**Hand-launched flying fidget spinner with three guarded propellers**

**Who and why**
- For children from 8 and adults, indoors. The user spins it between finger and thumb, lets go, and it flies by itself. There is no remote control.
- It must also work as a fidget spinner with the power off.

**Volume and maker**
- 200,000 a year.
- We are a toy maker with our own toolroom, moulding, pressing, cutting, machining, decorating and assembly lines. Outside suppliers cover electronics, batteries, motors, castings, springs, hardware and packaging.

**Size and mass**
- Fits a pack space of 95 × 85 × 28 mm.
- Flying mass 17 g.

**Power**
- 3.7 V nominal, about 10 W in flight.
- 4 minutes of running per charge.
- Charges from a USB micro-B plug (socket mouth 6.9 × 1.85 mm, socket shell 7.5 × 2.5 mm) on a 5 V, 0.5 A port. Full in 30 minutes.

**Use**
- The user can switch it off, and trim lift up or down, without tools.
- The propellers stop by themselves when blocked.

**Loads**
- A hard pinch of 50 N between finger and thumb.
- A 35 N push of the charging plug.
- A 67 N pull on anything a child can grip; nothing comes off.
- A 1.5 m drop.

**Safety**
- A 10 mm rod can't reach a moving blade.
- A child can't get at the battery.
- To pass EN 71-1, EN IEC 62115 and ASTM F963.

**Design reasoning**

## What 17 grams and 10 watts allow

10 W at 3.7 V is 2.7 A. Four minutes of that is 2.7 × 4/60 = 0.18 Ah, so the cell is a 180 mAh lithium polymer pouch of a high-rate type. It weighs 4.5 g, and three small coreless motors weigh 5.1 g. With bearings, screws, socket and switches the bought parts reach 10.5 g. That leaves 6.5 g for shells, board, caps, propellers and wire, so every wall goes to the thinnest that should fill.

The other cases are the 50 N pinch on the hub, the 67 N pull on it and on all else a child can grip, the 35 N plug push and the drop.

## Staying upright without steering

| Choice | Taken | Alternative | Why it loses |
|---|---|---|---|
| Propeller hands | All three turn one way; reaction 3 × 0.35 = 1.05 mN m | One reversed | Leaves 0.35 mN m to keep the body spinning, and the spin holds its tilt. Needs a second propeller mould |
| Hub | A separate bearing on each face | One 4 mm axle right through | A 17 mm wide cell beside it reaches 2 + 17 = 19 mm from the axis; the wall's inside is at 15.4 |
| Rotor size | 26 mm propellers, 77 mm overall depth | Scaled up to the 85 mm limit | Shell area grows 22%, about 1.5 g. Hover power goes with weight^1.5 / diameter: 1.12 / 1.10, no gain |
| Closing the shells | Glued pegs | Screws | A 2.5 mm head in a 3 mm corner column leaves a 0.25 mm rim, and a child could undo it |

The rotors stand 28.7 mm from the hub in cages 33.9 mm across. Cell and board fill the middle.

## Lift from each rotor

The toy comes to about 19.5 g, so each rotor must lift 6.5 gf. I estimate 8 gf at 50,000 rpm, for 0.35 mN m.

- **Speed:** the 0615 motor gives 19,000 rpm/V and has 1.1 ohm. At 0.9 A it runs at 19,000 × (3.7 − 0.99) = 51,500 rpm.
- **Margin:** 3 × 8 = 24 gf against 19.5, or 1.23 times the weight. Hover needs 50,000 × √(6.5/8) = 45,000 rpm.
- **Drive:** direct. The propeller's 0.74 ± 0.03 mm bore is pressed on the 0.8 mm shaft, an interference of 0.03 to 0.09 mm.
- **Blade pull:** 0.04 g × 7 mm × (5,236 rad/s)² is about 8 N at the root.

Each motor stands in a cup of the lower shell. Six ribs with crests on 5.9 mm grip the 6 mm can, and glue fills the gaps between them.

## Keeping fingers out and blades free

Eight spokes and a ring close each end of a cage. Six thin posts and two thick ones close its side. The widest opening, about 8 mm, lies between the last post and the body. The thick posts have a flat 1.0 mm clear of the blade tips, and the top grille is 1.7 mm above the propeller's hub.

That grille is light and therefore soft. At an estimated 13 N/mm, about 22 N pushes it onto the hub and stalls the rotor. The board is to cut all three motors once one of them takes more than 1.5 A for 50 ms.

## A hub that turns freely and is held from inside

An MR74 bearing, 4 × 7 × 2 mm, is pressed into a slotted boss on each face. The cap's stem fills the bearing bore, and its thinner tail passes a 3.4 mm hole in a web 1.2 mm thick. A screw with a 4.5 mm flange goes into the stem from inside and runs 0.25 mm behind the web.

- **Pinch:** 50 N on the bearing's seat, about 7 mm², is 7 MPa.
- **Pull:** 67 N / (π × 4.5 × 1.2) = 3.9 MPa of shear in the web. Bending sets its thickness: a web of 0.85 mm is estimated near the yield of ABS, and 1.2 mm halves that stress: (0.85/1.2)² = 0.50.

## Stacking cell and board in 11 mm

The board lies low, with its low parts underneath. The cell lies on its upper side, between two 0.25 mm foam pads. A 6.5 mm cell leaves 1.05 mm under the top floor: an estimated 0.45 for the floor to sink under a pinch, and 0.6 for swelling. A 7 mm cell would leave 0.1 for swelling.

Four columns of the lower shell carry the board, guide the cell and end 0.1 mm under the top floor, so a pinch passes round the cell until it has swollen by 0.6 mm. They also take the plug's push. Shared equally it is 8.75 N each, 2.05 mm above the floor, on a 2.3 mm foot: 15 MPa. The body's corners back the board if it shifts.

The cell sits 0.9 mm off the axis, away from the port. That leaves 1.3 mm to the socket and works against the socket's weight.

Two buttons trim lift through tactile switches. A slider works the power switch, which turns a transistor in the motor supply on and off.

## Pieces at 200,000 a year

This volume pays for steel moulds for every plastic piece.

| Piece | Material | Process | What it asks of the shape |
|---|---|---|---|
| Lower shell, top shell | ABS | Injection moulding | Draft of 0.6° on walls and posts; all hooks and slots open in the mould's direction |
| 2 finger caps, 2 lift buttons | ABS | Injection moulding | A flat main parting |
| Power slider | PP | Injection moulding | Pocket on a core pin |
| 3 propellers | PA6 | Injection moulding | Blade sections at least 0.45 mm at their thickest |
| Board | FR4, 0.8 mm | Etched, placed, reflowed | Low parts on one side |
| 2 pads | Foam tape | Die cutting | Flat outline |

Bought: motors, bearings, flanged screws, cell with protection circuit and thermistor, micro-B socket and switches.

## Nine wires, none across a joint

Each motor has two 0.45 mm leads. They leave the foot of the cup, run in a 1 mm channel on one wide spoke under two hooks, and enter the body through its open wall. The cell has three leads. All are soldered to the board, as plugs would add mass.

## Building it, and not opening it again

1. Press a bearing into each shell, push in the cap and drive its screw from inside.
2. Press and glue the motors, and lay their leads.
3. Drop in buttons and slider, then lower the board down its columns.
4. Solder the motor leads from above, then the cell's while it lies outside.
5. Fit pad, cell and second pad, then press on the propellers.
6. Press the top shell home, test, then run glue into the twelve peg holes.

After that the cell can't be replaced. I accept this to keep children away from it.

## Check against the brief

| Target | Verdict |
|---|---|
| Flies by itself | To be tested: an estimated 24 gf of lift against 19.5 g |
| Spins with the power off | Met: the body turns on its hub bearings whether or not the motors run |
| 95 × 85 × 28 mm | Met: 83.6 × 77 × 25.7 mm |
| 17 g | Missed: about 19.5 g, from walls thick enough to mould. Will the buyer accept that? Taking 2.5 g from the cell would leave about 4 × 2.0/4.5 = 1.8 minutes |
| 3.7 V, about 10 W | Met: 3 × 0.9 A × 3.7 V = 10 W |
| 4 minutes | To be tested: 0.18 Ah / 2.7 A = 4.0 min, with no reserve |
| Micro-B, 30 minutes | Socket met. Time to be tested: 0.18 Ah / 0.53 A = 20 min plus the final taper. Charger settings and the cell's charge rate need their suppliers' confirmation |
| Off switch and lift trim | Controls provided; function to be tested with the firmware |
| Stops when blocked | To be tested; the firmware isn't written |
| 50 N pinch | To be tested: the top floor sinks an estimated 0.45 of the 1.05 mm, which leaves 0.6 mm for swelling. A body 0.5 mm shallower would leave 0.1, and a swollen cell would be touched |
| 35 N plug push | To be tested: 15 MPa only if the columns share it |
| 67 N pull | To be tested: the web bends at an estimated half of its yield stress, and the glued pegs carry the same pull. Not yet worked out for the cages, nor for the slider: it stands 1.4 mm proud, and only (3 − 2.3)/2 = 0.35 mm of flange holds it on each long side. If that is too little, the flange must be wider |
| 1.5 m drop | To be tested |
| 10 mm rod | Met: widest opening about 8 mm |
| Battery out of reach | To be tested on glued shells |
| Toy standards | To be tested |
| 200,000 a year | Processes suit it. Floors and spokes of about 0.8 to 0.85 mm may fill badly, so the first shots need watching |

Release for moulding waits for the 67 N pull, for a 50 N pinch over a dummy as thick as the cell may swell, and for the buyer's answer on mass.

design.py (build123d, millimetres) builds the pieces and their assembly, and ends with product, the parts list, where each made piece names the folder of its shop programs. Its other words: bodies: what moves as one, the first standing still; joins: how the copies of a body hold; joints: a tree, each at 0 in the pose drawn; holds_by: the pair that keeps a setting, or hand, or load; stops: copies that meet at the end of a range; followers: pushed along until they touch; cables: drawn only; order: each copy with the way it comes from, and how far; show: about six seconds of the product at work; yearly: how many are made in a year; spec: the ratings, loads, sizes and flows of such a product; drives: what moves each axis; balances: it walks, flies, swims or balances; tolerances: datums, sizes and fits that matter, by piece. Part 1 of 2:

FILE: design.py
"""Flying fidget spinner: a hand-thrown toy with three caged rotors and a finger cap on each face."""

from functools import cache
from math import atan2, cos, degrees, hypot, radians, sin, sqrt, tan

from build123d import *


# Both shells have their origin on the hub axis at the seam, with +z toward their outer face.
# The lower shell and all that it carries are turned over about x in the product.

# Layout
HEIGHT = 25.7
SEAM = HEIGHT / 2
ARM = 28.7  # hub to rotor
ARMS = (90, 210, 330)
FLANKS = (30, 150, 270)
SWITCH_FLANK, PORT_FLANK, BUTTON_FLANK = FLANKS  # as seen from below
WALL = 0.85
DRAFT = 1
DEEP_DRAFT = 0.6  # walls and posts
CUP_DRAFT = 0.7

# Body
FACE = 6.25  # seam to the outer face
FLOOR = FACE - WALL
FLANK = 16.35
BLEND_R = 3
ROOM_FLANK, ROOM_R, BLEND_WALL = 15.4, 0.5, 0.9
CORNER_AT, CORNER_SPAN, CORNER_D, TOP_CORNER_D = 14.8, 13.2, 3, 2
NOTCH_W, NOTCH_H = 6, 0.8
VENT_ROWS, VENT_W, VENT_FROM, VENT_TO = (9.25, 11, 12.75), 0.8, 0.5, 5
SHORT_VENT_FROM = 3.45
PORT_W, PORT_DEEP = 8, 3.35
DIMPLE_AT, DIMPLE_D, DIMPLE_DEEP = 9.9, 2, 0.2
SWELL, SWELL_FROM, SWELL_TO = 0.3, 4.8, 8  # each floor thickens inward under its bearing boss

# The top shell has twelve pegs. Those in the body's corners slide into their holes, those under the cages' thick posts are a light press; all are glued.
CORNER_HOLE_D = 1.7
CORNER_PEG_D, CORNER_PEG_L, CORNER_PEG_PLAY = 1.35, 2.4, 0.15  # a thicker peg leaves too little wall round its hole
PEG_D, PEG_HOLE_D, PEG_L, LEAD_IN = 1.54, 1.5, 2.4, 0.3

# Cages
CAGE_R, RIM_TOP = 16.95, 9.25
RIM_IN, RIM_BELT, RIM_KNEE = 16.2, (16, 7.25), (15.6, 8.85)  # its inner face: the radius at the foot, then radius and height
RIM_LIP = (15.62, 16.2)  # inner and outer radius at the top
CROWN = 11.5
CROWN_FLAT, CROWN_SLOPE, SHOULDER_AT, SHOULDER_R = 4.4, 4, 11.6, 7.5
GRILLE_REACH, GRILLE_FOOT = 16.1, 7.55
GRILLE_DEEP = 1  # over the shoulder; the inner face is flat, so the spokes deepen to 1.5 at the centre
SPOKES, RING_R, STAR_D, NODE_D = 8, 11.8, 3.6, 1.6
SPOKE_W, RING_W = 0.85, 0.9  # at the foot of the dome; 0.6 wouldn't fill
POST_ANGLES = (-105, -75, -15, 15, 75, 105)
POST_AT, POST_W, POST_T, POST_BLEND_R = 16, 1.6, 1.3, 0.8
TONGUE_L, TONGUE_TAPER, TONGUE_PLAY, POCKET_LEAD = 1.2, 9, 0.1, 0.12
LUG_IN, LUG_W = 15, 3
PILLAR_ANGLES, PILLAR_AT, PILLAR_D, EYE_D = (-45, 45), 15.1, 2.35, 3
PILLAR_FLAT_AT = 14.1  # a flat toward the blades
LEAD_SPOKE, LEAD_SPOKE_W, CHANNEL_W, CHANNEL_H = 157.5, 1.9, 1, 0.5
HOOKS_AT, HOOK_L, HOOK_W, HOOK_T, LEAD_WINDOW_L = (6.8, 13.6), 1, 0.55, 0.4, 1.6

# Motors: coreless, type 0615
MOTOR_D, MOTOR_L, SHAFT_D, SHAFT_OUT = 6, 15, 0.8, 3.4
MOTOR_SEAT = 10.05
CUP_D, CUP_RIM, CUP_HOLE_D = 8.1, 1.4, 2.8
CUP_BORE, CUP_LEDGE_D, CUP_FLOOR_T = 6.1, 4.8, 0.9
CRUSH_RIBS, CRUSH_D, CRUSH_LAND, CRUSH_TOP = 6, 5.9, 0.1, 1.85  # the ribs centre the motor's can, and glue fills the gaps between them

# Propellers. Blade stations: radius, leading edge, trailing edge, height of the leading edge, blade angle, thickness
PROP_HUB_D, PROP_HUB_H, PROP_NOSE_R = 2.8, 2.8, 0.45
PROP_BORE, PROP_BORE_LIMIT = 0.74, 0.03  # plus or minus; its grip on the plain shaft alone drives the propeller
PROP_Z = SEAM - MOTOR_SEAT + MOTOR_L + SHAFT_OUT - PROP_HUB_H  # pressed on until it is flush with the shaft's end
BLADES, NOSE_R, TAIL_R = 3, 0.18, 0.13
BLADE = (  # thinner sections wouldn't fill
    (1.0, 0.9, -0.9, 1.2, 28, 0.95),  # the root is stout, and lies level with the blade's centre of mass, whose pull it takes
    (1.6, 1.1, -1.1, 1.25, 28, 0.95),
    (2.5, 1.3, -1.3, 1.45, 30, 0.85),
    (4.0, 1.8, -2.4, 1.85, 34, 0.7),
    (5.5, 2.0, -3.7, 1.85, 32, 0.7),
    (7.0, 2.15, -4.4, 1.85, 29, 0.72),
    (8.5, 2.2, -3.8, 1.85, 25, 0.75),
    (10.0, 2.2, -2.9, 1.85, 22, 0.75),
    (11.5, 2.1, -1.9, 1.85, 19, 0.7),
    (12.5, 1.6, -1.3, 1.7, 18, 0.6),
    (13.05, 0.8, -0.7, 1.45, 17, 0.45),
)

# Hub: a ball bearing MR74 is pressed into the slotted boss, down to a shoulder all round. The cap's stem passes through it
# and through a web under it; the flange of the cap's screw runs behind that web, so neither cap nor bearing can come out.
BEARING_BORE, BEARING_D, BEARING_W, INNER_RING_D = 4, 7, 2, 4.9
BOSS_D, BOSS_TOP, BOSS_BORE, BOSS_SHOULDER_D = 8.6, 10.2, 6.92, 6.1
BOSS_SLOTS, BOSS_SLOT_W = 4, 1
BEARING_SEAT, WEB_RELIEF, WEB_T, WEB_HOLE_D, RECESS_D, END_PLAY = 7.8, 0.2, 1.2, 3.4, 5, 0.25  # a web of 0.85 would be near yield at a pull of 67 N
BEARING_TOP = BEARING_SEAT + BEARING_W
WEB_FOOT = BEARING_SEAT - WEB_RELIEF - WEB_T
STEM_END = WEB_FOOT - END_PLAY
CAP_D, CAP_H, CAP_EDGE_R, DISH_D, DISH_DEEP = 15.4, 2.75, 1.5, 12.3, 0.6
CAP_WALL, CAP_MIDDLE_T = 0.9, 1.2  # it thickens toward the stem
CAP_TOP = SEAM - BEARING_TOP
CAP_SLOT_AT, CAP_SLOT_W, CAP_SLOT_ARC = 4.4, 1.3, 38
COLLAR_D, STEM_D, STEM_L, TAIL_D = 4.8, 4.03, 1.85, 3
SCREW_D, SCREW_L, SCREW_PITCH, SCREW_HEAD_D, SCREW_HEAD_H = 1.4, 4, 0.45, 2.5, 0.8
SCREW_FLANGE_D, SCREW_FLANGE_T = 4.5, 0.3
PILOT_D, PILOT_FLOOR = 1.12, 1.35

# Board, cell and controls; heights are measured from the seam toward the underside
BOARD_T, BOARD_BACK = 0.8, 2.95
BOARD_FRONT = BOARD_BACK + BOARD_T
BOARD_FLANK, BOARD_CLEAR, BOARD_CORNER_R = 15.1, 0.4, 0.6
CORNER_CLEAR = 0.18  # the body's corners back the columns against the push of the charging plug
CELL_L, CELL_W, CELL_T, CELL_CORNER_R, CELL_SHIFT = 21, 17, 6.5, 1.5, -0.9  # a cell of 7 would have hardly any room to swell under a pinch
PAD_L, PAD_W, PAD_T, PAD_R = 18, 14, 0.25, 1
# Four columns of the lower shell carry the board, guide the cell to its place, and pass a pinch round it to the top shell.
# Over the cell's upper pad 1.05 is free: 0.45 for the floor to sink under a pinch, and the rest for swelling.
COLUMN_D, COLUMN_FOOT_D, COLUMN_HOLE_D, COLUMN_GAP, CELL_PLAY = 1.5, 2.3, 1.8, 0.1, 0.25
END_COLUMNS_SPAN, SIDE_COLUMNS_AT = 12.6, (1, -3)  # clear of the vents
REST_AT, REST_D = (10.7, 5.4), 1.6  # under the far end of the board
HOLDER_AT, HOLDER_SIDE, HOLDER_D = 13.3, 1.2, 1.4
# All leads are soldered from above to pads on the back of the seated board, beside the cell's place and before the cell is put there.
# Each pad: a direction, the distance out along it, and to the left of it; plus comes first.
MOTOR_PADS = (
    ((ARMS[0], 11.4, -6.4), (ARMS[0], 9.9, -6.7)),
    ((ARMS[1], 10.9, 5.8), (ARMS[1], 10.4, 4.2)),
    ((SWITCH_FLANK, 14.05, -3.1), (SWITCH_FLANK, 12.55, -1.6)),
)
CELL_PADS = ((BUTTON_FLANK, 12.9, -0.8), (BUTTON_FLANK, 12.9, -2.5), (BUTTON_FLANK, 12.9, -4.05))  # the third is the thermistor's
MOTOR_LEAD_D, CELL_LEAD_D = 0.45, (0.8, 0.8, 0.45)
SOCKET_W, SOCKET_H, SOCKET_L, SOCKET_MOUTH = 7.5, 2.45, 5, 15.9  # USB micro-B receptacle
BUTTON_AT, BUTTON_SPAN, BUTTON_D, BUTTON_PROUD = 12.9, 6.6, 3.4, 0.6
BUTTON_FLANGE_D, BUTTON_FLANGE_T, PIP_D, PIP_H = 4.2, 0.65, 0.8, 0.3  # the pip works the key even if the button cocks
TACT_L, TACT_W, TACT_H, TACT_KEY_D, TACT_TRAVEL = 3, 2, 0.45, 1, 0.15
BUTTON_TRAVEL = round(FLOOR - BUTTON_FLANGE_T - PIP_H - BOARD_FRONT - TACT_H, 2)  # 0.1 of it is free, before the key
SLIDER_AT, SLIDER_L, SLIDER_W, SLIDER_PROUD, SLIDER_TRAVEL = 12.9, 3.6, 2, 1.4, 1.5
SLIDER_FLANGE_L, SLIDER_FLANGE_W, SLIDER_FLANGE_T, OVERTRAVEL = 7, 3, 0.8, 0.1
SLIDE_L, SLIDE_W, SLIDE_H, LEVER_W, LEVER_TOP = 5.5, 2.5, 0.7, 0.9, 1.6
PLAY = 0.2  # on the diameter of moulded running fits

BASE = (Align.CENTER, Align.CENTER, Align.MIN)


def polar(r, angle):
    return r * cos(radians(angle)), r * sin(radians(angle))


def turned(angle, out, side=0):
    """The point `out` along the direction `angle`, and `side` to the left of it."""
    (x, y), (u, v) = polar(out, angle), polar(side, angle + 90)
    return x + u, y + v


def level(z):
    return Plane.XY.offset(z)


def hanging(z):
    """A sketch plane that faces down; its y is reversed."""
    return Plane(origin=(0, 0, z), x_dir=(1, 0, 0), z_dir=(0, 0, -1))


CORNERS = [turned(a, CORNER_AT, s * CORNER_SPAN / 2) for a in FLANKS for s in (-1, 1)]
BUTTONS = [turned(BUTTON_FLANK, BUTTON_AT, s * BUTTON_SPAN / 2) for s in (-1, 1)]
COLUMNS = [
    *[turned(PORT_FLANK, CELL_SHIFT + (CELL_L + COLUMN_D) / 2 + CELL_PLAY, s * END_COLUMNS_SPAN / 2) for s in (-1, 1)],
    *[turned(PORT_FLANK, at, s * ((CELL_W + COLUMN_D) / 2 + CELL_PLAY)) for at, s in zip(SIDE_COLUMNS_AT, (-1, 1))],
]


# ---------------------------------------------------------------- shells

SHOULDER_Z = CROWN - (SHOULDER_AT - CROWN_FLAT) * tan(radians(CROWN_SLOPE))
SHOULDER_CENTRE = (SHOULDER_AT - SHOULDER_R * sin(radians(CROWN_SLOPE)), SHOULDER_Z - SHOULDER_R * cos(radians(CROWN_SLOPE)))
POST_THINS = 2 * (RIM_TOP + FACE) * tan(radians(DEEP_DRAFT))  # from its root to its foot


def vault_height(r, drop):
    """Height at radius r of a face that lies `drop` inside the grille's shoulder, and is flat in the middle."""
    return SHOULDER_CENTRE[1] + sqrt((SHOULDER_R - drop) ** 2 - max(r - SHOULDER_CENTRE[0], 0) ** 2)


def under(straight, drop, reach, foot):
    """All that lies under these points and the shoulder's arc from the last of them."""
    arc = [straight[-1], *[(r, vault_height(r, drop)) for r in ((straight[-1][0] + reach) / 2, reach)]]
    with BuildPart() as solid:
        with BuildSketch(Plane.XZ):
            with BuildLine():
                Polyline(arc[-1], (reach, foot), (0, foot), *straight)
                ThreePointArc(*arc)
            make_face()
        revolve(axis=Axis.Z)
    return solid.part


@cache
def dome():
    return under([(0, CROWN), (CROWN_FLAT, CROWN), (SHOULDER_AT, SHOULDER_Z)], 0, GRILLE_REACH, 0)


@cache
def vault(drop, reach=GRILLE_REACH, foot=0):
    return under([(r, vault_height(r, drop)) for r in (0, SHOULDER_CENTRE[0])], drop, reach, foot)


@cache
def rim():
    with BuildPart() as ring:
        with BuildSketch(Plane.XZ):
            with BuildLine():
                belt = (CAGE_R - (RIM_BELT[1] - FACE) * tan(radians(2 * DRAFT)), RIM_BELT[1])
                side = Line((CAGE_R, FACE), belt)
                TangentArc(belt, (RIM_LIP[1], RIM_TOP), tangent=side % 1)
                Polyline((RIM_LIP[1], RIM_TOP), (RIM_LIP[0], RIM_TOP), RIM_KNEE)
                inside = Line((RIM_IN, FACE), RIM_BELT)
                TangentArc(RIM_BELT, RIM_KNEE, tangent=inside % 1)
                Line((RIM_IN, FACE), (CAGE_R, FACE))
            make_face()
        revolve(axis=Axis.Z)
    return ring.part


@cache
def grille(lower):
    """Eight spokes and a ring on the dome, with a round node where they cross; below, one spoke is wide and the centre is the cup's floor."""
    rise = CROWN - GRILLE_FOOT + 0.5
    with BuildPart() as bars:
        with BuildSketch(level(GRILLE_FOOT)):
            Circle((CUP_D if lower else STAR_D) / 2)
            with PolarLocations(CAGE_R / 2, SPOKES, 180 / SPOKES):
                Rectangle(CAGE_R, SPOKE_W)
            with PolarLocations(RING_R, SPOKES, 180 / SPOKES):
                Circle(NODE_D / 2)
            if lower:
                with PolarLocations(CAGE_R / 2, 1, LEAD_SPOKE):
                    Rectangle(CAGE_R, LEAD_SPOKE_W)
        extrude(amount=rise, taper=DEEP_DRAFT)
        with BuildSketch(Plane.XZ):
            with Locations((RING_R, GRILLE_FOOT)):
                Trapezoid(RING_W, rise, 90 - DEEP_DRAFT, align=(Align.CENTER, Align.MIN))
        revolve(axis=Axis.Z)
        add(dome(), mode=Mode.INTERSECT)
        add(vault(GRILLE_DEEP, GRILLE_REACH + 0.2), mode=Mode.SUBTRACT)
    return bars.part


@cache
def post_blend():
    """The round corners between a post and the rim."""
    half = POST_W / 2 - (RIM_TOP - FACE + 2 * POST_BLEND_R) * tan(radians(DEEP_DRAFT))
    with BuildPart() as blend:
        with BuildSketch(Plane.YZ.offset(RIM_IN + 0.05)):
            with Locations((0, FACE + 0.05 - POST_BLEND_R)):
                Rectangle(2 * (half + POST_BLEND_R), POST_BLEND_R + 0.1, align=(Align.CENTER, Align.MIN))
                with GridLocations(2 * (half + POST_BLEND_R), 0, 2, 1):
                    Circle(POST_BLEND_R, mode=Mode.SUBTRACT)
        extrude(amount=POST_AT + POST_T / 2 - RIM_IN - 0.1)
    return blend.part


def top_cage():
    """Rim, grille and hanging posts; +x points away from the hub."""
    drop = RIM_TOP + FACE
    with BuildPart() as cage:
        with BuildSketch(hanging(RIM_TOP)):
            with Locations([Rot(0, 0, a) * Pos(POST_AT, 0) for a in POST_ANGLES]):
                Rectangle(POST_T, POST_W)
            with Locations([polar(PILLAR_AT, a) for a in PILLAR_ANGLES]):
                Circle(PILLAR_D / 2)
            with Locations([Rot(0, 0, a) * Pos(PILLAR_FLAT_AT, 0) for a in PILLAR_ANGLES]):
                Rectangle(PILLAR_D, PILLAR_D, align=(Align.MAX, Align.CENTER), mode=Mode.SUBTRACT)
        extrude(amount=drop, taper=DEEP_DRAFT)
        add(vault(GRILLE_DEEP / 2, CAGE_R - 0.2, -FACE), mode=Mode.INTERSECT)
        with BuildSketch(hanging(-FACE)):
            with Locations([Rot(0, 0, a) * Pos(POST_AT, 0) for a in POST_ANGLES]):
                Rectangle(POST_T - POST_THINS, POST_W - POST_THINS)
        extrude(amount=TONGUE_L, taper=TONGUE_TAPER)
        with Locations([Rot(0, 0, a) for a in POST_ANGLES]):
            add(post_blend())
        with Locations([(*polar(PILLAR_AT, a), -FACE) for a in PILLAR_ANGLES]):
            add(peg(PEG_D, PEG_L))
        add(rim())
        add(grille(False))
    return cage.part


@cache
def peg(d, length):
    with BuildPart() as pin:
        Cylinder(d / 2, length, align=(Align.CENTER, Align.CENTER, Align.MAX))
        chamfer(pin.edges().sort_by(Axis.Z)[0], LEAD_IN)
    return pin.part


@cache
def peg_hole():
    """A through hole: straight where it grips the peg, drafted beyond."""
    r = PEG_HOLE_D / 2
    with BuildPart() as hole:
        with BuildSketch(Plane.XZ):
            Polygon((0, 0), (r + 0.15, 0), (r, LEAD_IN), (r, PEG_L + LEAD_IN), (r - 0.05, FACE), (0, FACE), align=None)
        revolve(axis=Axis.Z)
    return hole.part


@cache
def corner_hole():
    """A through hole with a chamfer at the seam; the glue is run in from the well at its outer end."""
    r = (CORNER_PEG_D + CORNER_PEG_PLAY) / 2
    with BuildPart() as hole:
        with BuildSketch(Plane.XZ):
            Polygon((0, 0), (r + 0.1, 0), (r, LEAD_IN), (r, CORNER_PEG_L), (r - 0.05, FLOOR), (0, FLOOR), align=None)
        revolve(axis=Axis.Z)
    return hole.part


def glue_wells():
    with BuildPart() as wells:
        with BuildSketch(hanging(FACE)):
            with Locations([(x, -y) for x, y in CORNERS]):
                Circle(CORNER_HOLE_D / 2)
        extrude(amount=WALL, taper=DRAFT)
    return wells.part


@cache
def pockets():
    """One for each post's tongue, walled on all four sides and chamfered at its mouth."""
    with BuildPart() as pocket:
        for z, grow in ((0, POCKET_LEAD), (LEAD_IN, -LEAD_IN * tan(radians(TONGUE_TAPER))), (TONGUE_L + TONGUE_PLAY, -TONGUE_L * tan(radians(TONGUE_TAPER)))):
            with BuildSketch(level(FACE + z)):
                with Locations((POST_AT, 0)):
                    Rectangle(*[size - POST_THINS + 2 * (TONGUE_PLAY + grow) for size in (POST_T, POST_W)])
        loft(ruled=True)
    with BuildPart() as six:
        with Locations([Rot(0, 0, a) for a in POST_ANGLES]):
            add(pocket.part)
    return six.part


@cache
def lead_windows():
    """Where steel reaches through the wide spoke: at the foot of the cup, and under each hook."""
    with BuildPart() as windows:
        with BuildSketch(level(FACE)):
            with Locations(Rot(0, 0, LEAD_SPOKE)):
                with Locations([(r, 0) for r in HOOKS_AT]):
                    Rectangle(HOOK_L, CHANNEL_W)
                with Locations((CUP_BORE / 2 - 0.1, 0)):
                    Rectangle(LEAD_WINDOW_L, CHANNEL_W, align=(Align.MIN, Align.CENTER))
        extrude(amount=FACE)
        add(vault(GRILLE_DEEP + CHANNEL_H), mode=Mode.SUBTRACT)
    return windows.part


def lead_channel():
    """Two rails on the inner side of the wide spoke, with a hook over the leads on each."""
    with BuildPart() as channel:
        with BuildSketch(level(FACE)):
            with PolarLocations(CAGE_R / 2, 1, LEAD_SPOKE):
                Rectangle(CAGE_R, LEAD_SPOKE_W - 0.2)
        extrude(amount=CROWN - FACE)
        add(vault(GRILLE_DEEP / 2, GRILLE_REACH - 0.2), mode=Mode.INTERSECT)
        add(vault(GRILLE_DEEP + CHANNEL_H), mode=Mode.SUBTRACT)
        with BuildSketch(level(FACE)):
            with PolarLocations(CAGE_R / 2, 1, LEAD_SPOKE):
                Rectangle(CAGE_R + 1, CHANNEL_W)
        extrude(amount=CROWN - FACE, mode=Mode.SUBTRACT)
    with BuildPart() as hooks:
        with BuildSketch(level(FACE)):
            with Locations(Rot(0, 0, LEAD_SPOKE)):
                reach = (LEAD_SPOKE_W - 0.2 - CHANNEL_W) / 2 + HOOK_W
                with Locations([(r, s * (LEAD_SPOKE_W - 0.2 - reach) / 2) for r, s in zip(HOOKS_AT, (1, -1))]):
                    Rectangle(HOOK_L, reach)
        extrude(amount=CROWN - FACE)
        add(vault(GRILLE_DEEP + CHANNEL_H), mode=Mode.INTERSECT)
        add(vault(GRILLE_DEEP + CHANNEL_H + HOOK_T), mode=Mode.SUBTRACT)
        add(channel.part)
    return hooks.part


@cache
def crush_rib():
    """Its crest is straight, its flanks are drafted, and its top is a lead-in."""
    crest, root = CRUSH_D / 2, CUP_BORE / 2 + 0.3
    with BuildPart() as rib:
        for z, tip, land in ((CRUSH_TOP, crest + 0.2, CRUSH_LAND / 2), (CRUSH_TOP + 0.6, crest, CRUSH_LAND / 2), (MOTOR_SEAT + 0.1, crest, 3 * CRUSH_LAND / 2)):
            with BuildSketch(level(z)):
                Polygon((tip, -land / 2), (root, -4 * land - 0.1), (root, 4 * land + 0.1), (tip, land / 2), align=None)
        loft(ruled=True)
    return rib.part


def lower_cage():
    """Rim, grille, motor cup, and the lugs and eyes that take the posts; +x points away from the hub."""
    cup_floor = CROWN - CUP_FLOOR_T
    with BuildPart() as cage:
        # lugs and eyes
        with BuildSketch(hanging(cup_floor)):
            with Locations([Rot(0, 0, a) * Pos(LUG_IN, 0) for a in POST_ANGLES]):
                Rectangle(RIM_IN + 0.25 - LUG_IN, LUG_W, align=(Align.MIN, Align.CENTER))
            with Locations([polar(PILLAR_AT, a) for a in PILLAR_ANGLES]):
                Circle(EYE_D / 2)
        extrude(amount=cup_floor - FACE, taper=DEEP_DRAFT)
        add(vault(GRILLE_DEEP / 2, CAGE_R - 0.2), mode=Mode.INTERSECT)
        add(rim())
        add(grille(True))
        add(lead_channel())
        # motor cup
        with BuildSketch(hanging(cup_floor)):
            Circle(CUP_D / 2 - (cup_floor - GRILLE_FOOT) * tan(radians(DEEP_DRAFT)))
        extrude(amount=cup_floor - CUP_RIM, taper=CUP_DRAFT)
        with BuildSketch(Plane.XZ):
            mouth = CUP_BORE / 2 + (MOTOR_SEAT - CUP_RIM - LEAD_IN) * tan(radians(CUP_DRAFT))
            Polygon(
                (0, CUP_RIM), (mouth + LEAD_IN, CUP_RIM), (mouth, CUP_RIM + LEAD_IN), (CUP_BORE / 2, MOTOR_SEAT),
                (CUP_LEDGE_D / 2, MOTOR_SEAT), (CUP_LEDGE_D / 2 - 0.1, cup_floor), (CUP_HOLE_D / 2 + 0.05, cup_floor), (CUP_HOLE_D / 2, CROWN), (0, CROWN),
                align=None,
            )
        revolve(axis=Axis.Z, mode=Mode.SUBTRACT)
        with PolarLocations(0, CRUSH_RIBS, LEAD_SPOKE + 180 / CRUSH_RIBS):
            add(crush_rib())
        # way for the leads
        with BuildSketch(level(MOTOR_SEAT)):
            with PolarLocations(CUP_BORE / 4, 1, LEAD_SPOKE):
                Rectangle(CUP_BORE / 2 - 0.1, CHANNEL_W)
        extrude(amount=cup_floor - MOTOR_SEAT, mode=Mode.SUBTRACT)
        add(lead_windows(), mode=Mode.SUBTRACT)
        # pockets for the tongues, holes for the pegs
        add(pockets(), mode=Mode.SUBTRACT)
        with Locations([Rot(0, 0, a) * Pos(PILLAR_AT, 0, FACE) for a in PILLAR_ANGLES]):
            add(peg_hole(), rotation=(0, 0, 180), mode=Mode.SUBTRACT)
    return cage.part


ROTOR_OUT, ROTOR_SIDE = polar(ARM, 60)  # a rotor, and the centre of the blend toward its cage, seen along a flank
BLEND_OUT = FLANK + BLEND_R
BLEND_SIDE = ROTOR_SIDE - sqrt((CAGE_R + BLEND_R) ** 2 - (BLEND_OUT - ROTOR_OUT) ** 2)


def body_outline():
    """Three flanks, each blended into two cages, and the inside of each cage between them."""
    toward = degrees(atan2(BLEND_SIDE - ROTOR_SIDE, BLEND_OUT - ROTOR_OUT))
    tip_out, tip_in = [(ROTOR_OUT + x, ROTOR_SIDE + y) for x, y in (polar(CAGE_R, toward), polar(RIM_IN, toward))]
    with BuildSketch() as outline:
        with BuildLine():
            for a in FLANKS:
                Line(turned(a, FLANK, -BLEND_SIDE), turned(a, FLANK, BLEND_SIDE))
                for s in (-1, 1):
                    tip = turned(a, tip_out[0], s * tip_out[1])
                    RadiusArc(turned(a, FLANK, s * BLEND_SIDE), tip, s * BLEND_R)
                    Line(tip, turned(a, tip_in[0], s * tip_in[1]))
                ThreePointArc(turned(a, *tip_in), polar(ARM - RIM_IN, a + 60), turned(a + 120, tip_in[0], -tip_in[1]))
        make_face()
    return outline.sketch


def room_outline(corner_d):
    """The inside of the body at the seam: an even wall with round corners along each flank, and open toward each rotor."""
    out, side = turned(60, CORNER_AT, -CORNER_SPAN / 2)  # a corner, seen along an arm
    with BuildSketch() as room:
        with PolarLocations(0, 3, FLANKS[0]):
            Rectangle(ROOM_FLANK, CORNER_SPAN, align=(Align.MIN, Align.CENTER))
        with PolarLocations(0, 3, ARMS[0]):
            Rectangle(out, 2 * side, align=(Align.MIN, Align.CENTER))
        with PolarLocations(out, 3, ARMS[0]):
            Rectangle(2 * BLEND_R, 2 * side + BLEND_R + WALL, align=(Align.MIN, Align.CENTER))
        with Locations([turned(a, BLEND_OUT, s * BLEND_SIDE) for a in FLANKS for s in (-1, 1)]):
            Circle(BLEND_R + BLEND_WALL, mode=Mode.SUBTRACT)
        with Locations(CORNERS):
            Circle(corner_d / 2, mode=Mode.SUBTRACT)
        fillet(room.vertices(), ROOM_R)
    return room.sketch


@cache
def hub_recess():
    """The room behind the web, in which the head of the cap's screw runs, and the hole for the stem."""
    with BuildPart() as recess:
        with BuildSketch(Plane.XZ):
            top = BEARING_SEAT - WEB_RELIEF
            Polygon((0, FLOOR - SWELL), (RECESS_D / 2 + 0.05, FLOOR - SWELL), (RECESS_D / 2, WEB_FOOT), (WEB_HOLE_D / 2 + 0.03, WEB_FOOT), (WEB_HOLE_D / 2, top), (0, top), align=None)
        revolve(axis=Axis.Z)
    return recess.part


def body(corner_d):
    """The middle of either shell: a tray with a slotted bearing boss on its outer face."""
    with BuildPart() as room:
        extrude(room_outline(corner_d), amount=FLOOR, dir=(0, 0, 1))
        draft(room.faces().filter_by(Plane.XY, reverse=True), Plane.XY, DEEP_DRAFT)
    with BuildPart() as tray:
        extrude(body_outline(), amount=FACE, dir=(0, 0, 1))
        draft(tray.faces().filter_by(Plane.XY, reverse=True), level(FACE), -DEEP_DRAFT)
        add(room.part, mode=Mode.SUBTRACT)
        with BuildSketch(level(FACE)):
            Circle(BOSS_D / 2)
        extrude(amount=BOSS_TOP - FACE, taper=DRAFT)
        with BuildSketch(Plane.XZ):
            Polygon((0, FLOOR), (0, FLOOR - SWELL), (SWELL_FROM, FLOOR - SWELL), (SWELL_TO, FLOOR), align=None)
        revolve(axis=Axis.Z)
        with BuildSketch(Plane.XZ):
            Polygon(
                (0, BEARING_SEAT - WEB_RELIEF), (BOSS_SHOULDER_D / 2 - WEB_RELIEF, BEARING_SEAT - WEB_RELIEF), (BOSS_SHOULDER_D / 2, BEARING_SEAT),
                (BOSS_BORE / 2, BEARING_SEAT), (BOSS_BORE / 2, BOSS_TOP - LEAD_IN), (BOSS_BORE / 2 + LEAD_IN, BOSS_TOP), (0, BOSS_TOP),
                align=None,
            )
        revolve(axis=Axis.Z, mode=Mode.SUBTRACT)
        add(hub_recess(), mode=Mode.SUBTRACT)
        with BuildSketch(hanging(BOSS_TOP)):
            with PolarLocations(BOSS_BORE / 2 - 0.15, BOSS_SLOTS):
                Rectangle(2 * WALL, BOSS_SLOT_W + 0.1, align=(Align.MIN, Align.CENTER))
        extrude(amount=BOSS_TOP - FACE, taper=DRAFT, mode=Mode.SUBTRACT)
    return tray.part


@cache
def make_top_shell():
    with BuildPart() as shell:
        add(body(TOP_CORNER_D))
        with PolarLocations(ARM, 3, ARMS[0]):
            add(top_cage())
        with Locations(CORNERS):
            add(peg(CORNER_PEG_D, CORNER_PEG_L))
        # an air slot along the seam of each flank
        with BuildSketch():
            with PolarLocations(FLANK, 3, FLANKS[0]):
                Rectangle(3 * WALL, NOTCH_W)
        extrude(amount=NOTCH_H, taper=3 * DRAFT, mode=Mode.SUBTRACT)
        # holders that back the board behind the buttons and the slider
        with BuildSketch(hanging(FLOOR)):
            with Locations([turned(180 + a, HOLDER_AT, HOLDER_SIDE) for a in (BUTTON_FLANK, SWITCH_FLANK)]):
                Circle(HOLDER_D / 2)
        extrude(amount=FLOOR + BOARD_BACK - 0.1, taper=DEEP_DRAFT)
    return shell.part


def dimples():
    """A round recess beside each lift button."""
    with BuildPart() as recesses:
        with BuildSketch(hanging(FACE)):
            with Locations([turned(-BUTTON_FLANK, DIMPLE_AT, s * BUTTON_SPAN / 2) for s in (-1, 1)]):
                Circle(DIMPLE_D / 2)
        extrude(amount=DIMPLE_DEEP, taper=30)
    return recesses.part


@cache
def column():
    """The board rests on its foot, and its tip is a lead-in for the board and the cell."""
    foot, r, end = COLUMN_FOOT_D / 2, COLUMN_D / 2, COLUMN_GAP - FLOOR
    tip = r - (BOARD_FRONT - end) * tan(radians(DEEP_DRAFT))
    with BuildPart() as post:
        with BuildSketch(Plane.XZ):
            Polygon((0, FLOOR), (0, end), (tip - 0.2, end), (tip, end + 0.6), (r, BOARD_FRONT), (foot - 0.05, BOARD_FRONT), (foot, FLOOR), align=None)
        revolve(axis=Axis.Z)
    return post.part


@cache
def make_lower_shell():
    with BuildPart() as shell:
        add(body(CORNER_D))
        with PolarLocations(ARM, 3, ARMS[0]):
            add(lower_cage())
        with Locations(CORNERS):
            add(corner_hole(), mode=Mode.SUBTRACT)
        add(glue_wells(), mode=Mode.SUBTRACT)
        # charging port, for a USB micro-B plug
        with BuildSketch():
            with PolarLocations(FLANK, 1, PORT_FLANK):
                Rectangle(3 * WALL, PORT_W)
        extrude(amount=PORT_DEEP, taper=DRAFT, mode=Mode.SUBTRACT)
        # vents, and the openings for the controls
        with BuildSketch(level(FLOOR)):
            for a in (SWITCH_FLANK, PORT_FLANK):
                for row in VENT_ROWS:
                    start = SHORT_VENT_FROM if (a, row) == (SWITCH_FLANK, VENT_ROWS[-1]) else VENT_FROM
                    with Locations([turned(a, row, s * (start + VENT_TO) / 2) for s in (-1, 1)]):
                        SlotOverall(VENT_TO - start, VENT_W, rotation=a + 90)
            with Locations(BUTTONS):
                Circle((BUTTON_D + PLAY) / 2 + 0.05)
            with PolarLocations(SLIDER_AT, 1, SWITCH_FLANK):
                RectangleRounded(SLIDER_W + PLAY + 0.1, SLIDER_L + SLIDER_TRAVEL + PLAY + 2 * OVERTRAVEL, 0.5)
        extrude(amount=WALL, taper=DRAFT, mode=Mode.SUBTRACT)
        add(dimples(), mode=Mode.SUBTRACT)
        with Locations(COLUMNS):
            add(column())
        with Locations((*turned(ARMS[2], *REST_AT), BOARD_FRONT)):
            Cone(REST_D / 2 - 0.05, REST_D / 2, FLOOR - BOARD_FRONT, align=BASE)
    return shell.part


# ---------------------------------------------------------------- hub


def dish_height(r):
    return CAP_TOP - DISH_DEEP * (1 - (2 * r / DISH_D) ** 2)


@cache
def make_finger_cap():
    """Origin: the shoulder that bears on the inner ring."""
    foot, r, dish_r = CAP_TOP - CAP_H, CAP_D / 2, DISH_D / 2
    lean, end = CAP_H * tan(radians(DRAFT)), STEM_END - BEARING_TOP
    with BuildPart() as cap:
        with BuildSketch(Plane.XZ) as section:
            with BuildLine():
                ThreePointArc(*[(x, dish_height(x)) for x in (0, dish_r / 2, dish_r)])
                Polyline((dish_r, CAP_TOP), (r - lean, CAP_TOP), (r, foot), (r - CAP_WALL, foot), (r - CAP_WALL - lean, CAP_TOP - CAP_WALL), (dish_r, CAP_TOP - CAP_WALL))
                Polyline(
                    (dish_r, CAP_TOP - CAP_WALL), (COLLAR_D / 2 + 0.05, dish_height(COLLAR_D / 2) - CAP_MIDDLE_T), (COLLAR_D / 2, 0), (STEM_D / 2, 0), (STEM_D / 2, LEAD_IN - STEM_L),
                    (STEM_D / 2 - LEAD_IN, -STEM_L), (TAIL_D / 2, -STEM_L), (TAIL_D / 2 - 0.05, end),
                    (SCREW_D / 2, end), (PILOT_D / 2, end + LEAD_IN), (PILOT_D / 2, PILOT_FLOOR), (0, PILOT_FLOOR), (0, dish_height(0)),
                )
            make_face()
            fillet(section.vertices().sort_by_distance((r, CAP_TOP))[0], CAP_EDGE_R)
            fillet(section.vertices().sort_by_distance((r - CAP_WALL, CAP_TOP - CAP_WALL))[0], CAP_EDGE_R - CAP_WALL)
        revolve(axis=Axis.Z)
        with BuildSketch(level(foot)):
            for a in ARMS:
                with BuildLine(mode=Mode.PRIVATE) as path:
                    CenterArc((0, 0), CAP_SLOT_AT, a - CAP_SLOT_ARC / 2, CAP_SLOT_ARC)
                SlotArc(path.edge(), CAP_SLOT_W)
        extrude(amount=CAP_H, dir=(0, 0, 1), mode=Mode.SUBTRACT)
    return cap.part


def make_cap_screw():
    """Thread-forming, with a PH00 recess. Its flange seats on the end of the cap's stem, and overlaps the web of the boss. Origin: under the flange."""
    with BuildPart() as screw:
        Cylinder(SCREW_HEAD_D / 2, SCREW_HEAD_H, align=BASE)
        fillet(screw.edges().sort_by(Axis.Z)[-1], SCREW_HEAD_H / 3)
        with BuildSketch(level(SCREW_HEAD_H)):
            with PolarLocations(0, 2, angular_range=180):
                Rectangle(SCREW_D, 0.3)
        extrude(amount=SCREW_FLANGE_T - SCREW_HEAD_H, mode=Mode.SUBTRACT)
        Cylinder(SCREW_FLANGE_D / 2, SCREW_FLANGE_T, align=BASE)
        with Locations((0, 0, -SCREW_L)):
            Cylinder(SCREW_D / 2, SCREW_L, align=BASE)
    return screw.part


def bearing_ring(outside, bore):
    with BuildPart() as ring:
        with BuildSketch():
            Circle(outside / 2)
            Circle(bore / 2, mode=Mode.SUBTRACT)
        extrude(amount=BEARING_W)
        chamfer(ring.edges().filter_by(GeomType.CIRCLE), 0.1)
    return ring.part


def make_bearing_outer_ring():
    with BuildPart() as ring:
        add(bearing_ring(BEARING_D, INNER_RING_D + 0.1))
        with Locations((0, 0, 0), (0, 0, BEARING_W)):
            Cylinder(BOSS_SHOULDER_D / 2, 0.3, mode=Mode.SUBTRACT)
    return ring.part


def make_bearing_inner_ring():
    return bearing_ring(INNER_RING_D, BEARING_BORE)


# ---------------------------------------------------------------- rotors


def make_motor_can():
    """Can, brush cap, fixed magnet and bushes. Origin: the back of the brush cap."""
    bore = SHAFT_D / 2 + 0.02
    with BuildPart() as can:
        Cylinder(MOTOR_D / 2, MOTOR_L, align=BASE)
        chamfer(can.edges().filter_by(GeomType.CIRCLE), 0.2)
        with Locations((0, 0, MOTOR_L)):
            Cylinder(1, 0.3, align=BASE)
        with BuildSketch(Plane.XZ):  # the room of the winding, round the magnet
            Polygon((0, 1.6), (2.7, 1.6), (2.7, 14.3), (2.05, 14.3), (2.05, 3.4), (bore, 3.4), (bore, MOTOR_L + 1), (0, MOTOR_L + 1), align=None)
        revolve(axis=Axis.Z, mode=Mode.SUBTRACT)
    return can.part


def make_motor_rotor():
    """Shaft, commutator disc and ironless winding."""
    with BuildPart() as rotor:
        with BuildSketch(Plane.XZ):
            tip = MOTOR_L + SHAFT_OUT
            Polygon(
                (0, 1.65), (SHAFT_D / 2, 1.65), (SHAFT_D / 2, 2.4), (2.55, 2.4), (2.55, 13.6), (2.2, 13.6), (2.2, 3.35), (SHAFT_D / 2, 3.35),
                (SHAFT_D / 2, tip - 0.15), (SHAFT_D / 2 - 0.15, tip), (0, tip),
                align=None,
            )
        revolve(axis=Axis.Z)
    return rotor.part


def blade_edges(station):
    """The centres of the round nose and the round tail, which both lie on the flat underside."""
    _, lead, trail, top, angle, _ = station
    run = lead - NOSE_R - trail - TAIL_R
    return Vector(lead - NOSE_R, top), Vector(trail + TAIL_R, top - run * tan(radians(angle)) - (NOSE_R - TAIL_R) / cos(radians(angle)))


def blade_section(station):
    """A flat-bottomed aerofoil, rounded at both edges."""
    r, *_, angle, thick = station
    nose, tail = blade_edges(station)
    way = lambda turn: Vector(*polar(1, angle + turn))  # 0 is forward along the chord, 90 is up
    foot = [nose + way(-90) * NOSE_R, tail + way(-90) * TAIL_R]
    with BuildSketch(Plane.YZ.offset(r)) as section:
        with BuildLine():
            Line(*foot)
            ThreePointArc(foot[1], tail + way(180) * TAIL_R, tail + way(100) * TAIL_R)
            ThreePointArc(tail + way(100) * TAIL_R, foot[0] * 0.6 + foot[1] * 0.4 + way(90) * thick, nose + way(75) * NOSE_R)
            ThreePointArc(nose + way(75) * NOSE_R, nose + way(0) * NOSE_R, foot[0])
        make_face()
    return section.sketch


@cache
def make_propeller():
    """Turns anticlockwise, seen from above. Origin: the foot of the hub."""
    with BuildPart(mode=Mode.PRIVATE) as blade:
        loft([blade_section(station) for station in BLADE])
    with BuildPart() as propeller:
        Cylinder(PROP_HUB_D / 2, PROP_HUB_H, align=BASE, rotation=(0, 0, 180 / BLADES))
        fillet(propeller.edges().sort_by(Axis.Z)[-1], PROP_NOSE_R)
        with PolarLocations(0, BLADES):
            add(blade.part)
        Cylinder(PROP_BORE / 2, PROP_HUB_H, align=BASE, mode=Mode.SUBTRACT)
        Cone(PROP_BORE / 2 + 0.2, PROP_BORE / 2, LEAD_IN, align=BASE, mode=Mode.SUBTRACT)
    return propeller.part


# ---------------------------------------------------------------- board, cell and controls


def board_outline():
    with BuildSketch() as outline:
        RegularPolygon(BOARD_FLANK, 3, major_radius=False, rotation=ARMS[0])
        with PolarLocations(ARM, 3, ARMS[0]):
            Circle(CAGE_R + BOARD_CLEAR, mode=Mode.SUBTRACT)
        with Locations(CORNERS):
            Circle(CORNER_D / 2 + CORNER_CLEAR, mode=Mode.SUBTRACT)
        fillet(outline.vertices(), BOARD_CORNER_R)
    return outline.sketch


def make_board():
    """The parts hang on its +z side, toward the lower shell; the cell, the socket and the leads' pads are on the other."""
    with BuildPart() as board:
        extrude(board_outline(), amount=BOARD_T, dir=(0, 0, 1))
        with Locations(COLUMNS):
            Cylinder(COLUMN_HOLE_D / 2, BOARD_T, align=BASE, mode=Mode.SUBTRACT)
    return board.part


def make_cell():
    with BuildPart() as cell:
        Box(CELL_L, CELL_W, CELL_T, align=BASE)
        fillet(cell.edges().filter_by(Axis.Z), CELL_CORNER_R)
        fillet(cell.edges().filter_by(Plane.XY), 0.6)
    return cell.part


def make_foam_pad():
    with BuildPart() as pad:
        with BuildSketch():
            RectangleRounded(PAD_L, PAD_W, PAD_R)
        extrude(amount=PAD_T)
    return pad.part


def make_usb_socket():
    """USB micro-B receptacle: mouth 6.9 x 1.85 at x = 0, solder side at z = 0."""
    sheet = 0.3
    with BuildPart() as socket:
        with BuildSketch(Plane.YZ) as shell:
            Rectangle(SOCKET_W, SOCKET_H, align=(Align.CENTER, Align.MIN))
            chamfer(shell.vertices().group_by(Axis.Y)[0], 0.9)
            fillet(shell.vertices().group_by(Axis.Y)[-1], 0.5)
        extrude(amount=-SOCKET_L)
        with BuildSketch(Plane.YZ) as mouth:
            with Locations((0, sheet)):
                Rectangle(SOCKET_W - 2 * sheet, SOCKET_H - 2 * sheet, align=(Align.CENTER, Align.MIN))
            chamfer(mouth.vertices().group_by(Axis.Y)[0], 0.75)
        extrude(amount=-3.5, mode=Mode.SUBTRACT)
        with BuildSketch(Plane.YZ.offset(-3.5)):
            with Locations((0, 1.55)):
                Rectangle(5, 0.6)
        extrude(amount=2.7)
    return socket.part


def make_tact_switch():
    with BuildPart() as case:
        Box(TACT_W, TACT_L, TACT_H, align=BASE)
        with Locations((0, 0, TACT_H - TACT_TRAVEL - 0.1)):
            Cylinder(TACT_KEY_D / 2 + 0.02, TACT_H, align=BASE, mode=Mode.SUBTRACT)
    return case.part


def make_tact_key():
    with BuildPart() as key:
        with Locations((0, 0, TACT_H - 0.1)):
            Cylinder(TACT_KEY_D / 2, TACT_TRAVEL + 0.1, align=BASE)
    return key.part


def make_lift_button():
    """Origin: the face of the flange that bears on the shell."""
    with BuildPart() as button:
        with BuildSketch():
            Circle(BUTTON_D / 2)
        extrude(amount=WALL + BUTTON_PROUD, taper=DRAFT)
        fillet(button.edges().sort_by(Axis.Z)[-1], BUTTON_PROUD)
        with BuildSketch(hanging(0)):
            Circle(BUTTON_FLANGE_D / 2)
        extrude(amount=BUTTON_FLANGE_T, taper=3 * DRAFT)
        with BuildSketch(hanging(-BUTTON_FLANGE_T)):
            Circle(PIP_D / 2)
        extrude(amount=PIP_H, taper=10 * DRAFT)
    return button.part


def make_slide_switch():
    with BuildPart() as case:
        Box(SLIDE_W, SLIDE_L, SLIDE_H, align=BASE)
        with Locations((0, 0, 0.2)):
            Box(LEVER_W + 0.06, LEVER_W + SLIDER_TRAVEL, SLIDE_H, align=BASE, mode=Mode.SUBTRACT)
    return case.part


def make_slide_lever():
    with BuildPart() as lever:
        with Locations((0, 0, 0.2)):
            Box(LEVER_W, LEVER_W, LEVER_TOP - 0.2, align=BASE)
    return lever.part


def make_power_slider():
    """Slides along y. Origin: the face of the flange that runs on the shell."""
    with BuildPart() as slider:
        with BuildSketch():
            RectangleRounded(SLIDER_W, SLIDER_L, 0.5)
        extrude(amount=WALL + SLIDER_PROUD, taper=DRAFT)
        with BuildSketch(Plane.YZ):
            with Locations((0, WALL + SLIDER_PROUD - 0.7 * SLIDER_L)):
                Circle(0.7 * SLIDER_L)
        extrude(amount=SLIDER_W, both=True, mode=Mode.INTERSECT)
        with BuildSketch(hanging(0)):
            RectangleRounded(SLIDER_FLANGE_W, SLIDER_FLANGE_L, 0.6)
        extrude(amount=SLIDER_FLANGE_T, taper=3 * DRAFT)
        with BuildSketch(level(-SLIDER_FLANGE_T)):
            Rectangle(LEVER_W + PLAY, LEVER_W + PLAY)
        extrude(amount=1, taper=DRAFT, mode=Mode.SUBTRACT)
    return slider.part

# ---------------------------------------------------------------- the product

TOP = Pos(0, 0, SEAM) * Rot(0, 0, 180)
UNDER = Pos(0, 0, SEAM) * Rot(180, 0, 0)
ROTORS = [Rot(0, 0, -a) * Pos(ARM, 0) for a in ARMS]
ON_BOARD = Pos(0, 0, SEAM - BOARD_BACK) * Rot(0, 0, -PORT_FLANK)  # +x toward the port
AT_SLIDER = UNDER * Rot(0, 0, SWITCH_FLANK) * Pos(SLIDER_AT, 0)
SWITCHED_OFF = Pos(0, SLIDER_TRAVEL / 2)

if __name__ == "__main__":
    cap, outer, inner = make_finger_cap(), make_bearing_outer_ring(), make_bearing_inner_ring()
    cap_screw, pad = make_cap_screw(), make_foam_pad()
    can, rotor, propeller = make_motor_can(), make_motor_rotor(), make_propeller()
    button, tact, key = make_lift_button(), make_tact_switch(), make_tact_key()
    assembly = Compound(children=[
        UNDER * make_lower_shell(),  # Lower shell-1
        TOP * make_top_shell(),  # Top shell-1
        *[side * Pos(0, 0, BEARING_TOP) * cap for side in (UNDER, TOP)],  # Finger cap
        *[side * Pos(0, 0, STEM_END) * Rot(180, 0, 0) * cap_screw for side in (UNDER, TOP)],  # Cap screw
        *[side * Pos(0, 0, BEARING_SEAT) * outer for side in (UNDER, TOP)],  # Bearing outer ring
        *[side * Pos(0, 0, BEARING_SEAT) * inner for side in (UNDER, TOP)],  # Bearing inner ring
        *[at * Pos(0, 0, SEAM - MOTOR_SEAT) * can for at in ROTORS],  # Motor can
        *[at * Pos(0, 0, SEAM - MOTOR_SEAT) * rotor for at in ROTORS],  # Motor rotor
        *[at * Pos(0, 0, PROP_Z) * propeller for at in ROTORS],  # Propeller
        UNDER * Pos(0, 0, BOARD_BACK) * make_board(),  # Board-1
        ON_BOARD * Pos(SOCKET_MOUTH, 0) * make_usb_socket(),  # USB socket-1
        ON_BOARD * Pos(CELL_SHIFT, 0, PAD_T) * make_cell(),  # Cell-1
        *[ON_BOARD * Pos(CELL_SHIFT, 0, z) * pad for z in (0, PAD_T + CELL_T)],  # Foam pad
        *[UNDER * Pos(*at, BOARD_FRONT) * tact for at in BUTTONS],  # Tact switch
        *[UNDER * Pos(*at, BOARD_FRONT) * key for at in BUTTONS],  # Tact switch key
        *[UNDER * Pos(*at, FLOOR) * button for at in BUTTONS],  # Lift button
        AT_SLIDER * Pos(0, 0, BOARD_FRONT) * make_slide_switch(),  # Slide switch-1
        AT_SLIDER * SWITCHED_OFF * Pos(0, 0, BOARD_FRONT) * make_slide_lever(),  # Slide switch lever-1
        AT_SLIDER * SWITCHED_OFF * Pos(0, 0, FLOOR) * make_power_slider(),  # Power slider-1
    ])


def below(x, y, z):
    """A point of the lower shell, in the product."""
    return [x, -y, SEAM - z]


def motor_lead(n, k):
    """From the brush cap, through the foot of the cup, along the wide spoke, and up past the rim and the board's edge to its pad."""
    arm, side, lying = ARMS[n], (k - 0.5) * CHANNEL_W / 2, BOARD_BACK - MOTOR_LEAD_D / 2
    spoke = lambda r, z, s=side: below(*[c + d for c, d in zip(polar(ARM, arm), turned(arm + LEAD_SPOKE, r, s))], z)
    groove = lambda r: spoke(r, vault_height(r, GRILLE_DEEP + CHANNEL_H / 2))
    start = [spoke(1.7, MOTOR_SEAT + 0.3), spoke(CUP_BORE / 2, MOTOR_SEAT + 0.17), groove(4.7), groove(HOOKS_AT[0]), groove(SHOULDER_AT), groove(HOOKS_AT[1]), spoke(15, 8.05)]
    onward = (  # out along the arm, to the left of it, and height
        (((14.4, 5.7, 5.95), (13.7, 3.6, 4.55), (12.6, 0, 4.15), (12.7, -2.9, 3.15), (12.1, -4.9, 2.55)), ((14.3, 4.9, 6.15), (13.1, 2.9, 4.95), (12.1, 0, 4.15), (12.1, -1.9, 3.15), (11.5, -3.6, 2.55), (10.5, -5.3, 2.65))),
        (((14.4, 6.1, 5.65), (13.8, 5.9, 3.45), (12.4, 5.8, 2.65)), ((14.2, 5.5, 5.65), (13.5, 5.0, 3.45), (12.0, 4.5, 2.65))),
        (((14.4, 5.9, 5.65), (13.8, 5.8, 3.65), (12.8, 6.8, 2.55), (11.7, 8.4, 2.55)), ((14.1, 5.4, 5.65), (13.5, 5.3, 3.55), (12.4, 6.6, 2.5), (11.3, 8.1, 2.55), (10.0, 9.3, 2.65))),
    )[n][k]
    return [*start, *[below(*turned(arm, out, left), z) for out, left, z in onward], below(*turned(*MOTOR_PADS[n][k]), lying)]


def cell_lead(k):
    """From the side of the cell's protection circuit, in an arch down to its pad: long enough for the cell to lie outside while it is soldered."""
    way = (  # out toward the port, to the left of it, and height
        ((7.2, CELL_W / 2, -2.95), (4.8, 9.7, -3.55), (-2.0, 11.0, -3.15), (-5.0, 11.5, -0.35)),
        ((7.2, CELL_W / 2, -1.95), (4.8, 9.9, -2.55), (-0.2, 11.8, -2.15), (-3.3, 12.4, 0.25)),
        ((7.2, CELL_W / 2, -0.95), (4.8, 10.1, -1.65), (0.2, 12.7, -1.35), (-2.3, 13.3, 0.65)),
    )[k]
    return [*[below(*turned(PORT_FLANK, out, left), z) for out, left, z in way], below(*turned(*CELL_PADS[k]), BOARD_BACK)]


def led_through(points):
    """A cable's way through these points, heading at each from the point before to the next."""
    ways = [[b - a for a, b in zip(points[max(i - 1, 0)], points[min(i + 1, len(points) - 1)])] for i in range(len(points))]
    return [["frame", p, [c / hypot(*w) for c in w]] for p, w in zip(points, ways)]


def moulded(folder, material="ABS", finish="#26262a plastic"):
    return {"folder": folder, "material": material, "finish": finish}


MOTOR = "coreless brushed DC motor 0615, anticlockwise, 19000 rpm per volt, 1.1 ohm, 3.7 V 0.9 A 3.3 W, shaft 0.8"
BEARING = "ball bearing MR74, 4 x 7 x 2"
TACT = "tactile switch SMD 3 x 2 x 0.6, 0.15 travel, 1.6 N, 15 V 20 mA"
SLIDE = "slide switch SMD 5.5 x 2.5 with detent, 1.5 travel, 5 V 10 mA"
UP, DOWN = [0, 0, 1], [0, 0, -1]
ROTOR_NUMBERS, PAIR = (1, 2, 3), (1, 2)
LIFTS = ("more lift", "less lift")


def hub_steps(n, out):
    inward = [-c for c in out]
    return [
        {"put": [f"Bearing outer ring-{n}", f"Bearing inner ring-{n}"], "from": out, "travel": 10},
        {"put": [f"Finger cap-{n}"], "from": out, "travel": 10},
        {"put": [f"Cap screw-{n}"], "from": inward, "travel": 20},
    ]


product = {
    "name": "Flying fidget spinner, tri-rotor toy drone",
    "yearly": 200000,
    "pieces": {
        "Lower shell": moulded("lower_shell"),
        "Top shell": moulded("top_shell"),
        "Finger cap": moulded("finger_cap"),
        "Lift button": moulded("lift_button"),
        "Power slider": moulded("power_slider", "PP"),
        "Propeller": moulded("propeller", "PA6", "#d8382e plastic"),
        "Board": {"folder": "board", "material": "FR4", "finish": "green"},
        "Foam pad": {"folder": "foam_pad", "material": "foam", "finish": "dark grey foam"},
        "Bearing outer ring": {"bought": BEARING, "material": "bearing steel 100Cr6", "finish": "steel", "grams": 0.17},
        "Bearing inner ring": {"bought": BEARING, "material": "bearing steel 100Cr6", "finish": "steel", "grams": 0.06},
        "Cap screw": {"bought": "flanged thread-forming screw PWA 1.4 x 4, flange 4.5, cross recess", "material": "steel", "finish": "blackened steel", "grams": 0.09,
                      "threads": [{"male": True, "d": SCREW_D, "pitch": -SCREW_PITCH, "from": [0, 0, 0], "to": [0, 0, -SCREW_L]}]},
        "Motor can": {"bought": MOTOR, "material": "steel", "finish": "nickel", "grams": 1.4},
        "Motor rotor": {"bought": MOTOR, "material": "steel", "finish": "steel", "grams": 0.3},
        "Cell": {"bought": "lithium polymer pouch battery 651721, 3.7 V 0.18 Ah, high-rate: discharge 30C (60C peak), charge 4C, "
                           "with protection circuit (trips at 9 A) and 10k thermistor", "finish": "aluminium", "grams": 4.5},
        "USB socket": {"bought": "USB micro-B socket SMD, 5 V 1.8 A", "material": "stainless steel 304", "finish": "nickel", "grams": 0.2},
        "Tact switch": {"bought": TACT, "finish": "nickel", "grams": 0.01},
        "Tact switch key": {"bought": TACT, "finish": "black plastic", "grams": 0.002},
        "Slide switch": {"bought": SLIDE, "finish": "nickel", "grams": 0.03},
        "Slide switch lever": {"bought": SLIDE, "finish": "black plastic", "grams": 0.003},
    },
    "tolerances": {"Propeller": {"features": [{"at": [0, 0, PROP_HUB_H / 2], "size": [-PROP_BORE_LIMIT, PROP_BORE_LIMIT]}]}},
    "bodies": {
        **{name: [f"Finger cap-{n}", f"Cap screw-{n}", f"Bearing inner ring-{n}"] for n, name in zip(PAIR, ("lower cap", "top cap"))},
        "frame": ["Lower shell-1", "Top shell-1", "Board-1", "USB socket-1", "Cell-1", "Slide switch-1",
                  *[f"{piece}-{n}" for piece in ("Bearing outer ring", "Tact switch", "Foam pad") for n in PAIR], *[f"Motor can-{n}" for n in ROTOR_NUMBERS]],
        **{f"rotor {n}": [f"Motor rotor-{n}", f"Propeller-{n}"] for n in ROTOR_NUMBERS},
        **{name: [f"Lift button-{n}"] for n, name in zip(PAIR, LIFTS)},
        **{f"{name} key": [f"Tact switch key-{n}"] for n, name in zip(PAIR, LIFTS)},
        "power": ["Power slider-1", "Slide switch lever-1"],  # the lever has 0.2 of play in the slider's pocket
    },
    "joins": [
        ["Top shell-1", "Lower shell-1", "press"],  # the pegs of the cages
        ["Top shell-1", "Lower shell-1", "glue"],  # cyanoacrylate, run into the open end of each peg's hole: the cell can't be reached
        ["Bearing outer ring-1", "Lower shell-1", "press"],
        ["Bearing outer ring-2", "Top shell-1", "press"],
        *[[f"Finger cap-{n}", f"Bearing inner ring-{n}", "press"] for n in PAIR],
        *[[f"Motor can-{n}", "Lower shell-1", how] for n in ROTOR_NUMBERS for how in ("press", "glue")],  # cyanoacrylate, run in between the crush ribs
        *[[f"Propeller-{n}", f"Motor rotor-{n}", "press"] for n in ROTOR_NUMBERS],
        *[[part, "Board-1", "solder"] for part in ("USB socket-1", "Tact switch-1", "Tact switch-2", "Slide switch-1")],
        *[["Foam pad-1", part, "glue"] for part in ("Board-1", "Cell-1")],  # the pads are double-sided tape
        ["Foam pad-2", "Cell-1", "glue"],  # this one keeps its upper liner, which guards the pouch from the cap's screw
    ],
    "joints": [
        {"name": "hub spin", "type": "hinge", "on": "lower cap", "moves": "frame", "at": below(0, 0, BEARING_SEAT + BEARING_W / 2), "axis": UP},
        {"name": "top cap", "type": "hinge", "on": "frame", "moves": "top cap", "at": below(0, 0, -BEARING_SEAT - BEARING_W / 2), "axis": UP},
        *[{"name": f"rotor {n}", "type": "hinge", "on": "frame", "moves": f"rotor {n}", "at": below(*polar(ARM, a), 0), "axis": UP}
          for n, a in zip(ROTOR_NUMBERS, ARMS)],
        *[{"name": name, "type": "slide", "on": "frame", "moves": name, "at": below(*at, FLOOR), "axis": UP, "range": [0, BUTTON_TRAVEL], "holds_by": "hand"}
          for at, name in zip(BUTTONS, LIFTS)],
        *[{"name": f"{name} key", "type": "slide", "on": "frame", "moves": f"{name} key", "at": below(*at, BOARD_FRONT + TACT_H), "axis": UP, "range": [0, TACT_TRAVEL]}
          for at, name in zip(BUTTONS, LIFTS)],
        {"name": "power", "type": "slide", "on": "frame", "moves": "power", "at": below(*polar(SLIDER_AT, SWITCH_FLANK), FLOOR),
         "axis": below(*polar(1, SWITCH_FLANK - 90), SEAM), "range": [0, SLIDER_TRAVEL], "holds_by": ["Slide switch lever-1", "Slide switch-1"]},
    ],
    "stops": [
        *[{"joint": name, "at": 0, "between": [f"Lift button-{n}", "Lower shell-1"]} for n, name in zip(PAIR, LIFTS)],
        *[{"joint": f"{name} key", "at": TACT_TRAVEL, "between": [f"Tact switch key-{n}", f"Tact switch-{n}"]} for n, name in zip(PAIR, LIFTS)],
        *[{"joint": "power", "at": at, "between": ["Slide switch lever-1", "Slide switch-1"]} for at in (0, SLIDER_TRAVEL)],
    ],
    # The dome inside each switch returns its key, and the button with it.
    "followers": [{"joint": f"{name} key", "between": [f"Tact switch key-{n}", f"Lift button-{n}"], "toward": -1} for n, name in zip(PAIR, LIFTS)],
    # At 50000 rpm each propeller takes 0.35 mN m and lifts 8 gf; all three turn one way, which keeps the frame spinning.
    "drives": [{"joint": f"rotor {n}", "by": [f"Motor can-{n}", f"Motor rotor-{n}"], "rated": 0.00035, "peak": 0.0015, "speed": 300000} for n in ROTOR_NUMBERS],
    "balances": True,
    # Rails. VBAT: the cell, 3.7 V, rated 5.4 A and 10.8 A at peak, through two leads of AWG 26 to BT1; a third lead is its thermistor's.
    #   VSYS: VBAT behind the P-MOSFET Q4 (15 A), 2.7 A in flight; the slide switch SW1 turns Q4 off and so cuts the drives.
    #   +3V0: from VSYS by the regulator U4, 10 mA, for the controller U1 and the accelerometer U2, which reads spin to 1900 rpm.
    #   VBUS: the micro-B socket J1, 5 V, 0.5 A, into the switching charger U5, which gives the cell 0.53 A (3C, 20 minutes) and loses 0.2 W.
    #     It stops when the cell is over 45 C, and its red light D5 shines through a vent until the cell is full, with the switch on or off.
    # Motors 1 to 3: 0.9 A each, pulsed by Q1 to Q3 (5.7 A) with freewheel diodes D1 to D3, each through a red and a black lead of AWG 32
    #   to the pads J2 to J4. They have no brakes or encoders. U1 reads each motor's current on a shunt (R16 to R18), ramps the start
    #   to stay under 1.5 A, and cuts all three when one takes more for 50 ms. Three stalled at once would draw 7.5 A for that time.
    # The lift buttons SW2 and SW3 trim the motors' duty; they and the blue light D4 are on the board, at pins of U1.
    # U1 is programmed through TP1 to TP3; its program is left out
    "cables": [
        *[{"d": MOTOR_LEAD_D, "finish": f"{colour} plastic", "through": led_through(motor_lead(n, k))} for n in range(len(ARMS)) for k, colour in enumerate(("red", "black"))],
        *[{"d": CELL_LEAD_D[k], "finish": f"{colour} plastic", "through": led_through(cell_lead(k))} for k, colour in enumerate(("red", "black", "white"))],
    ],
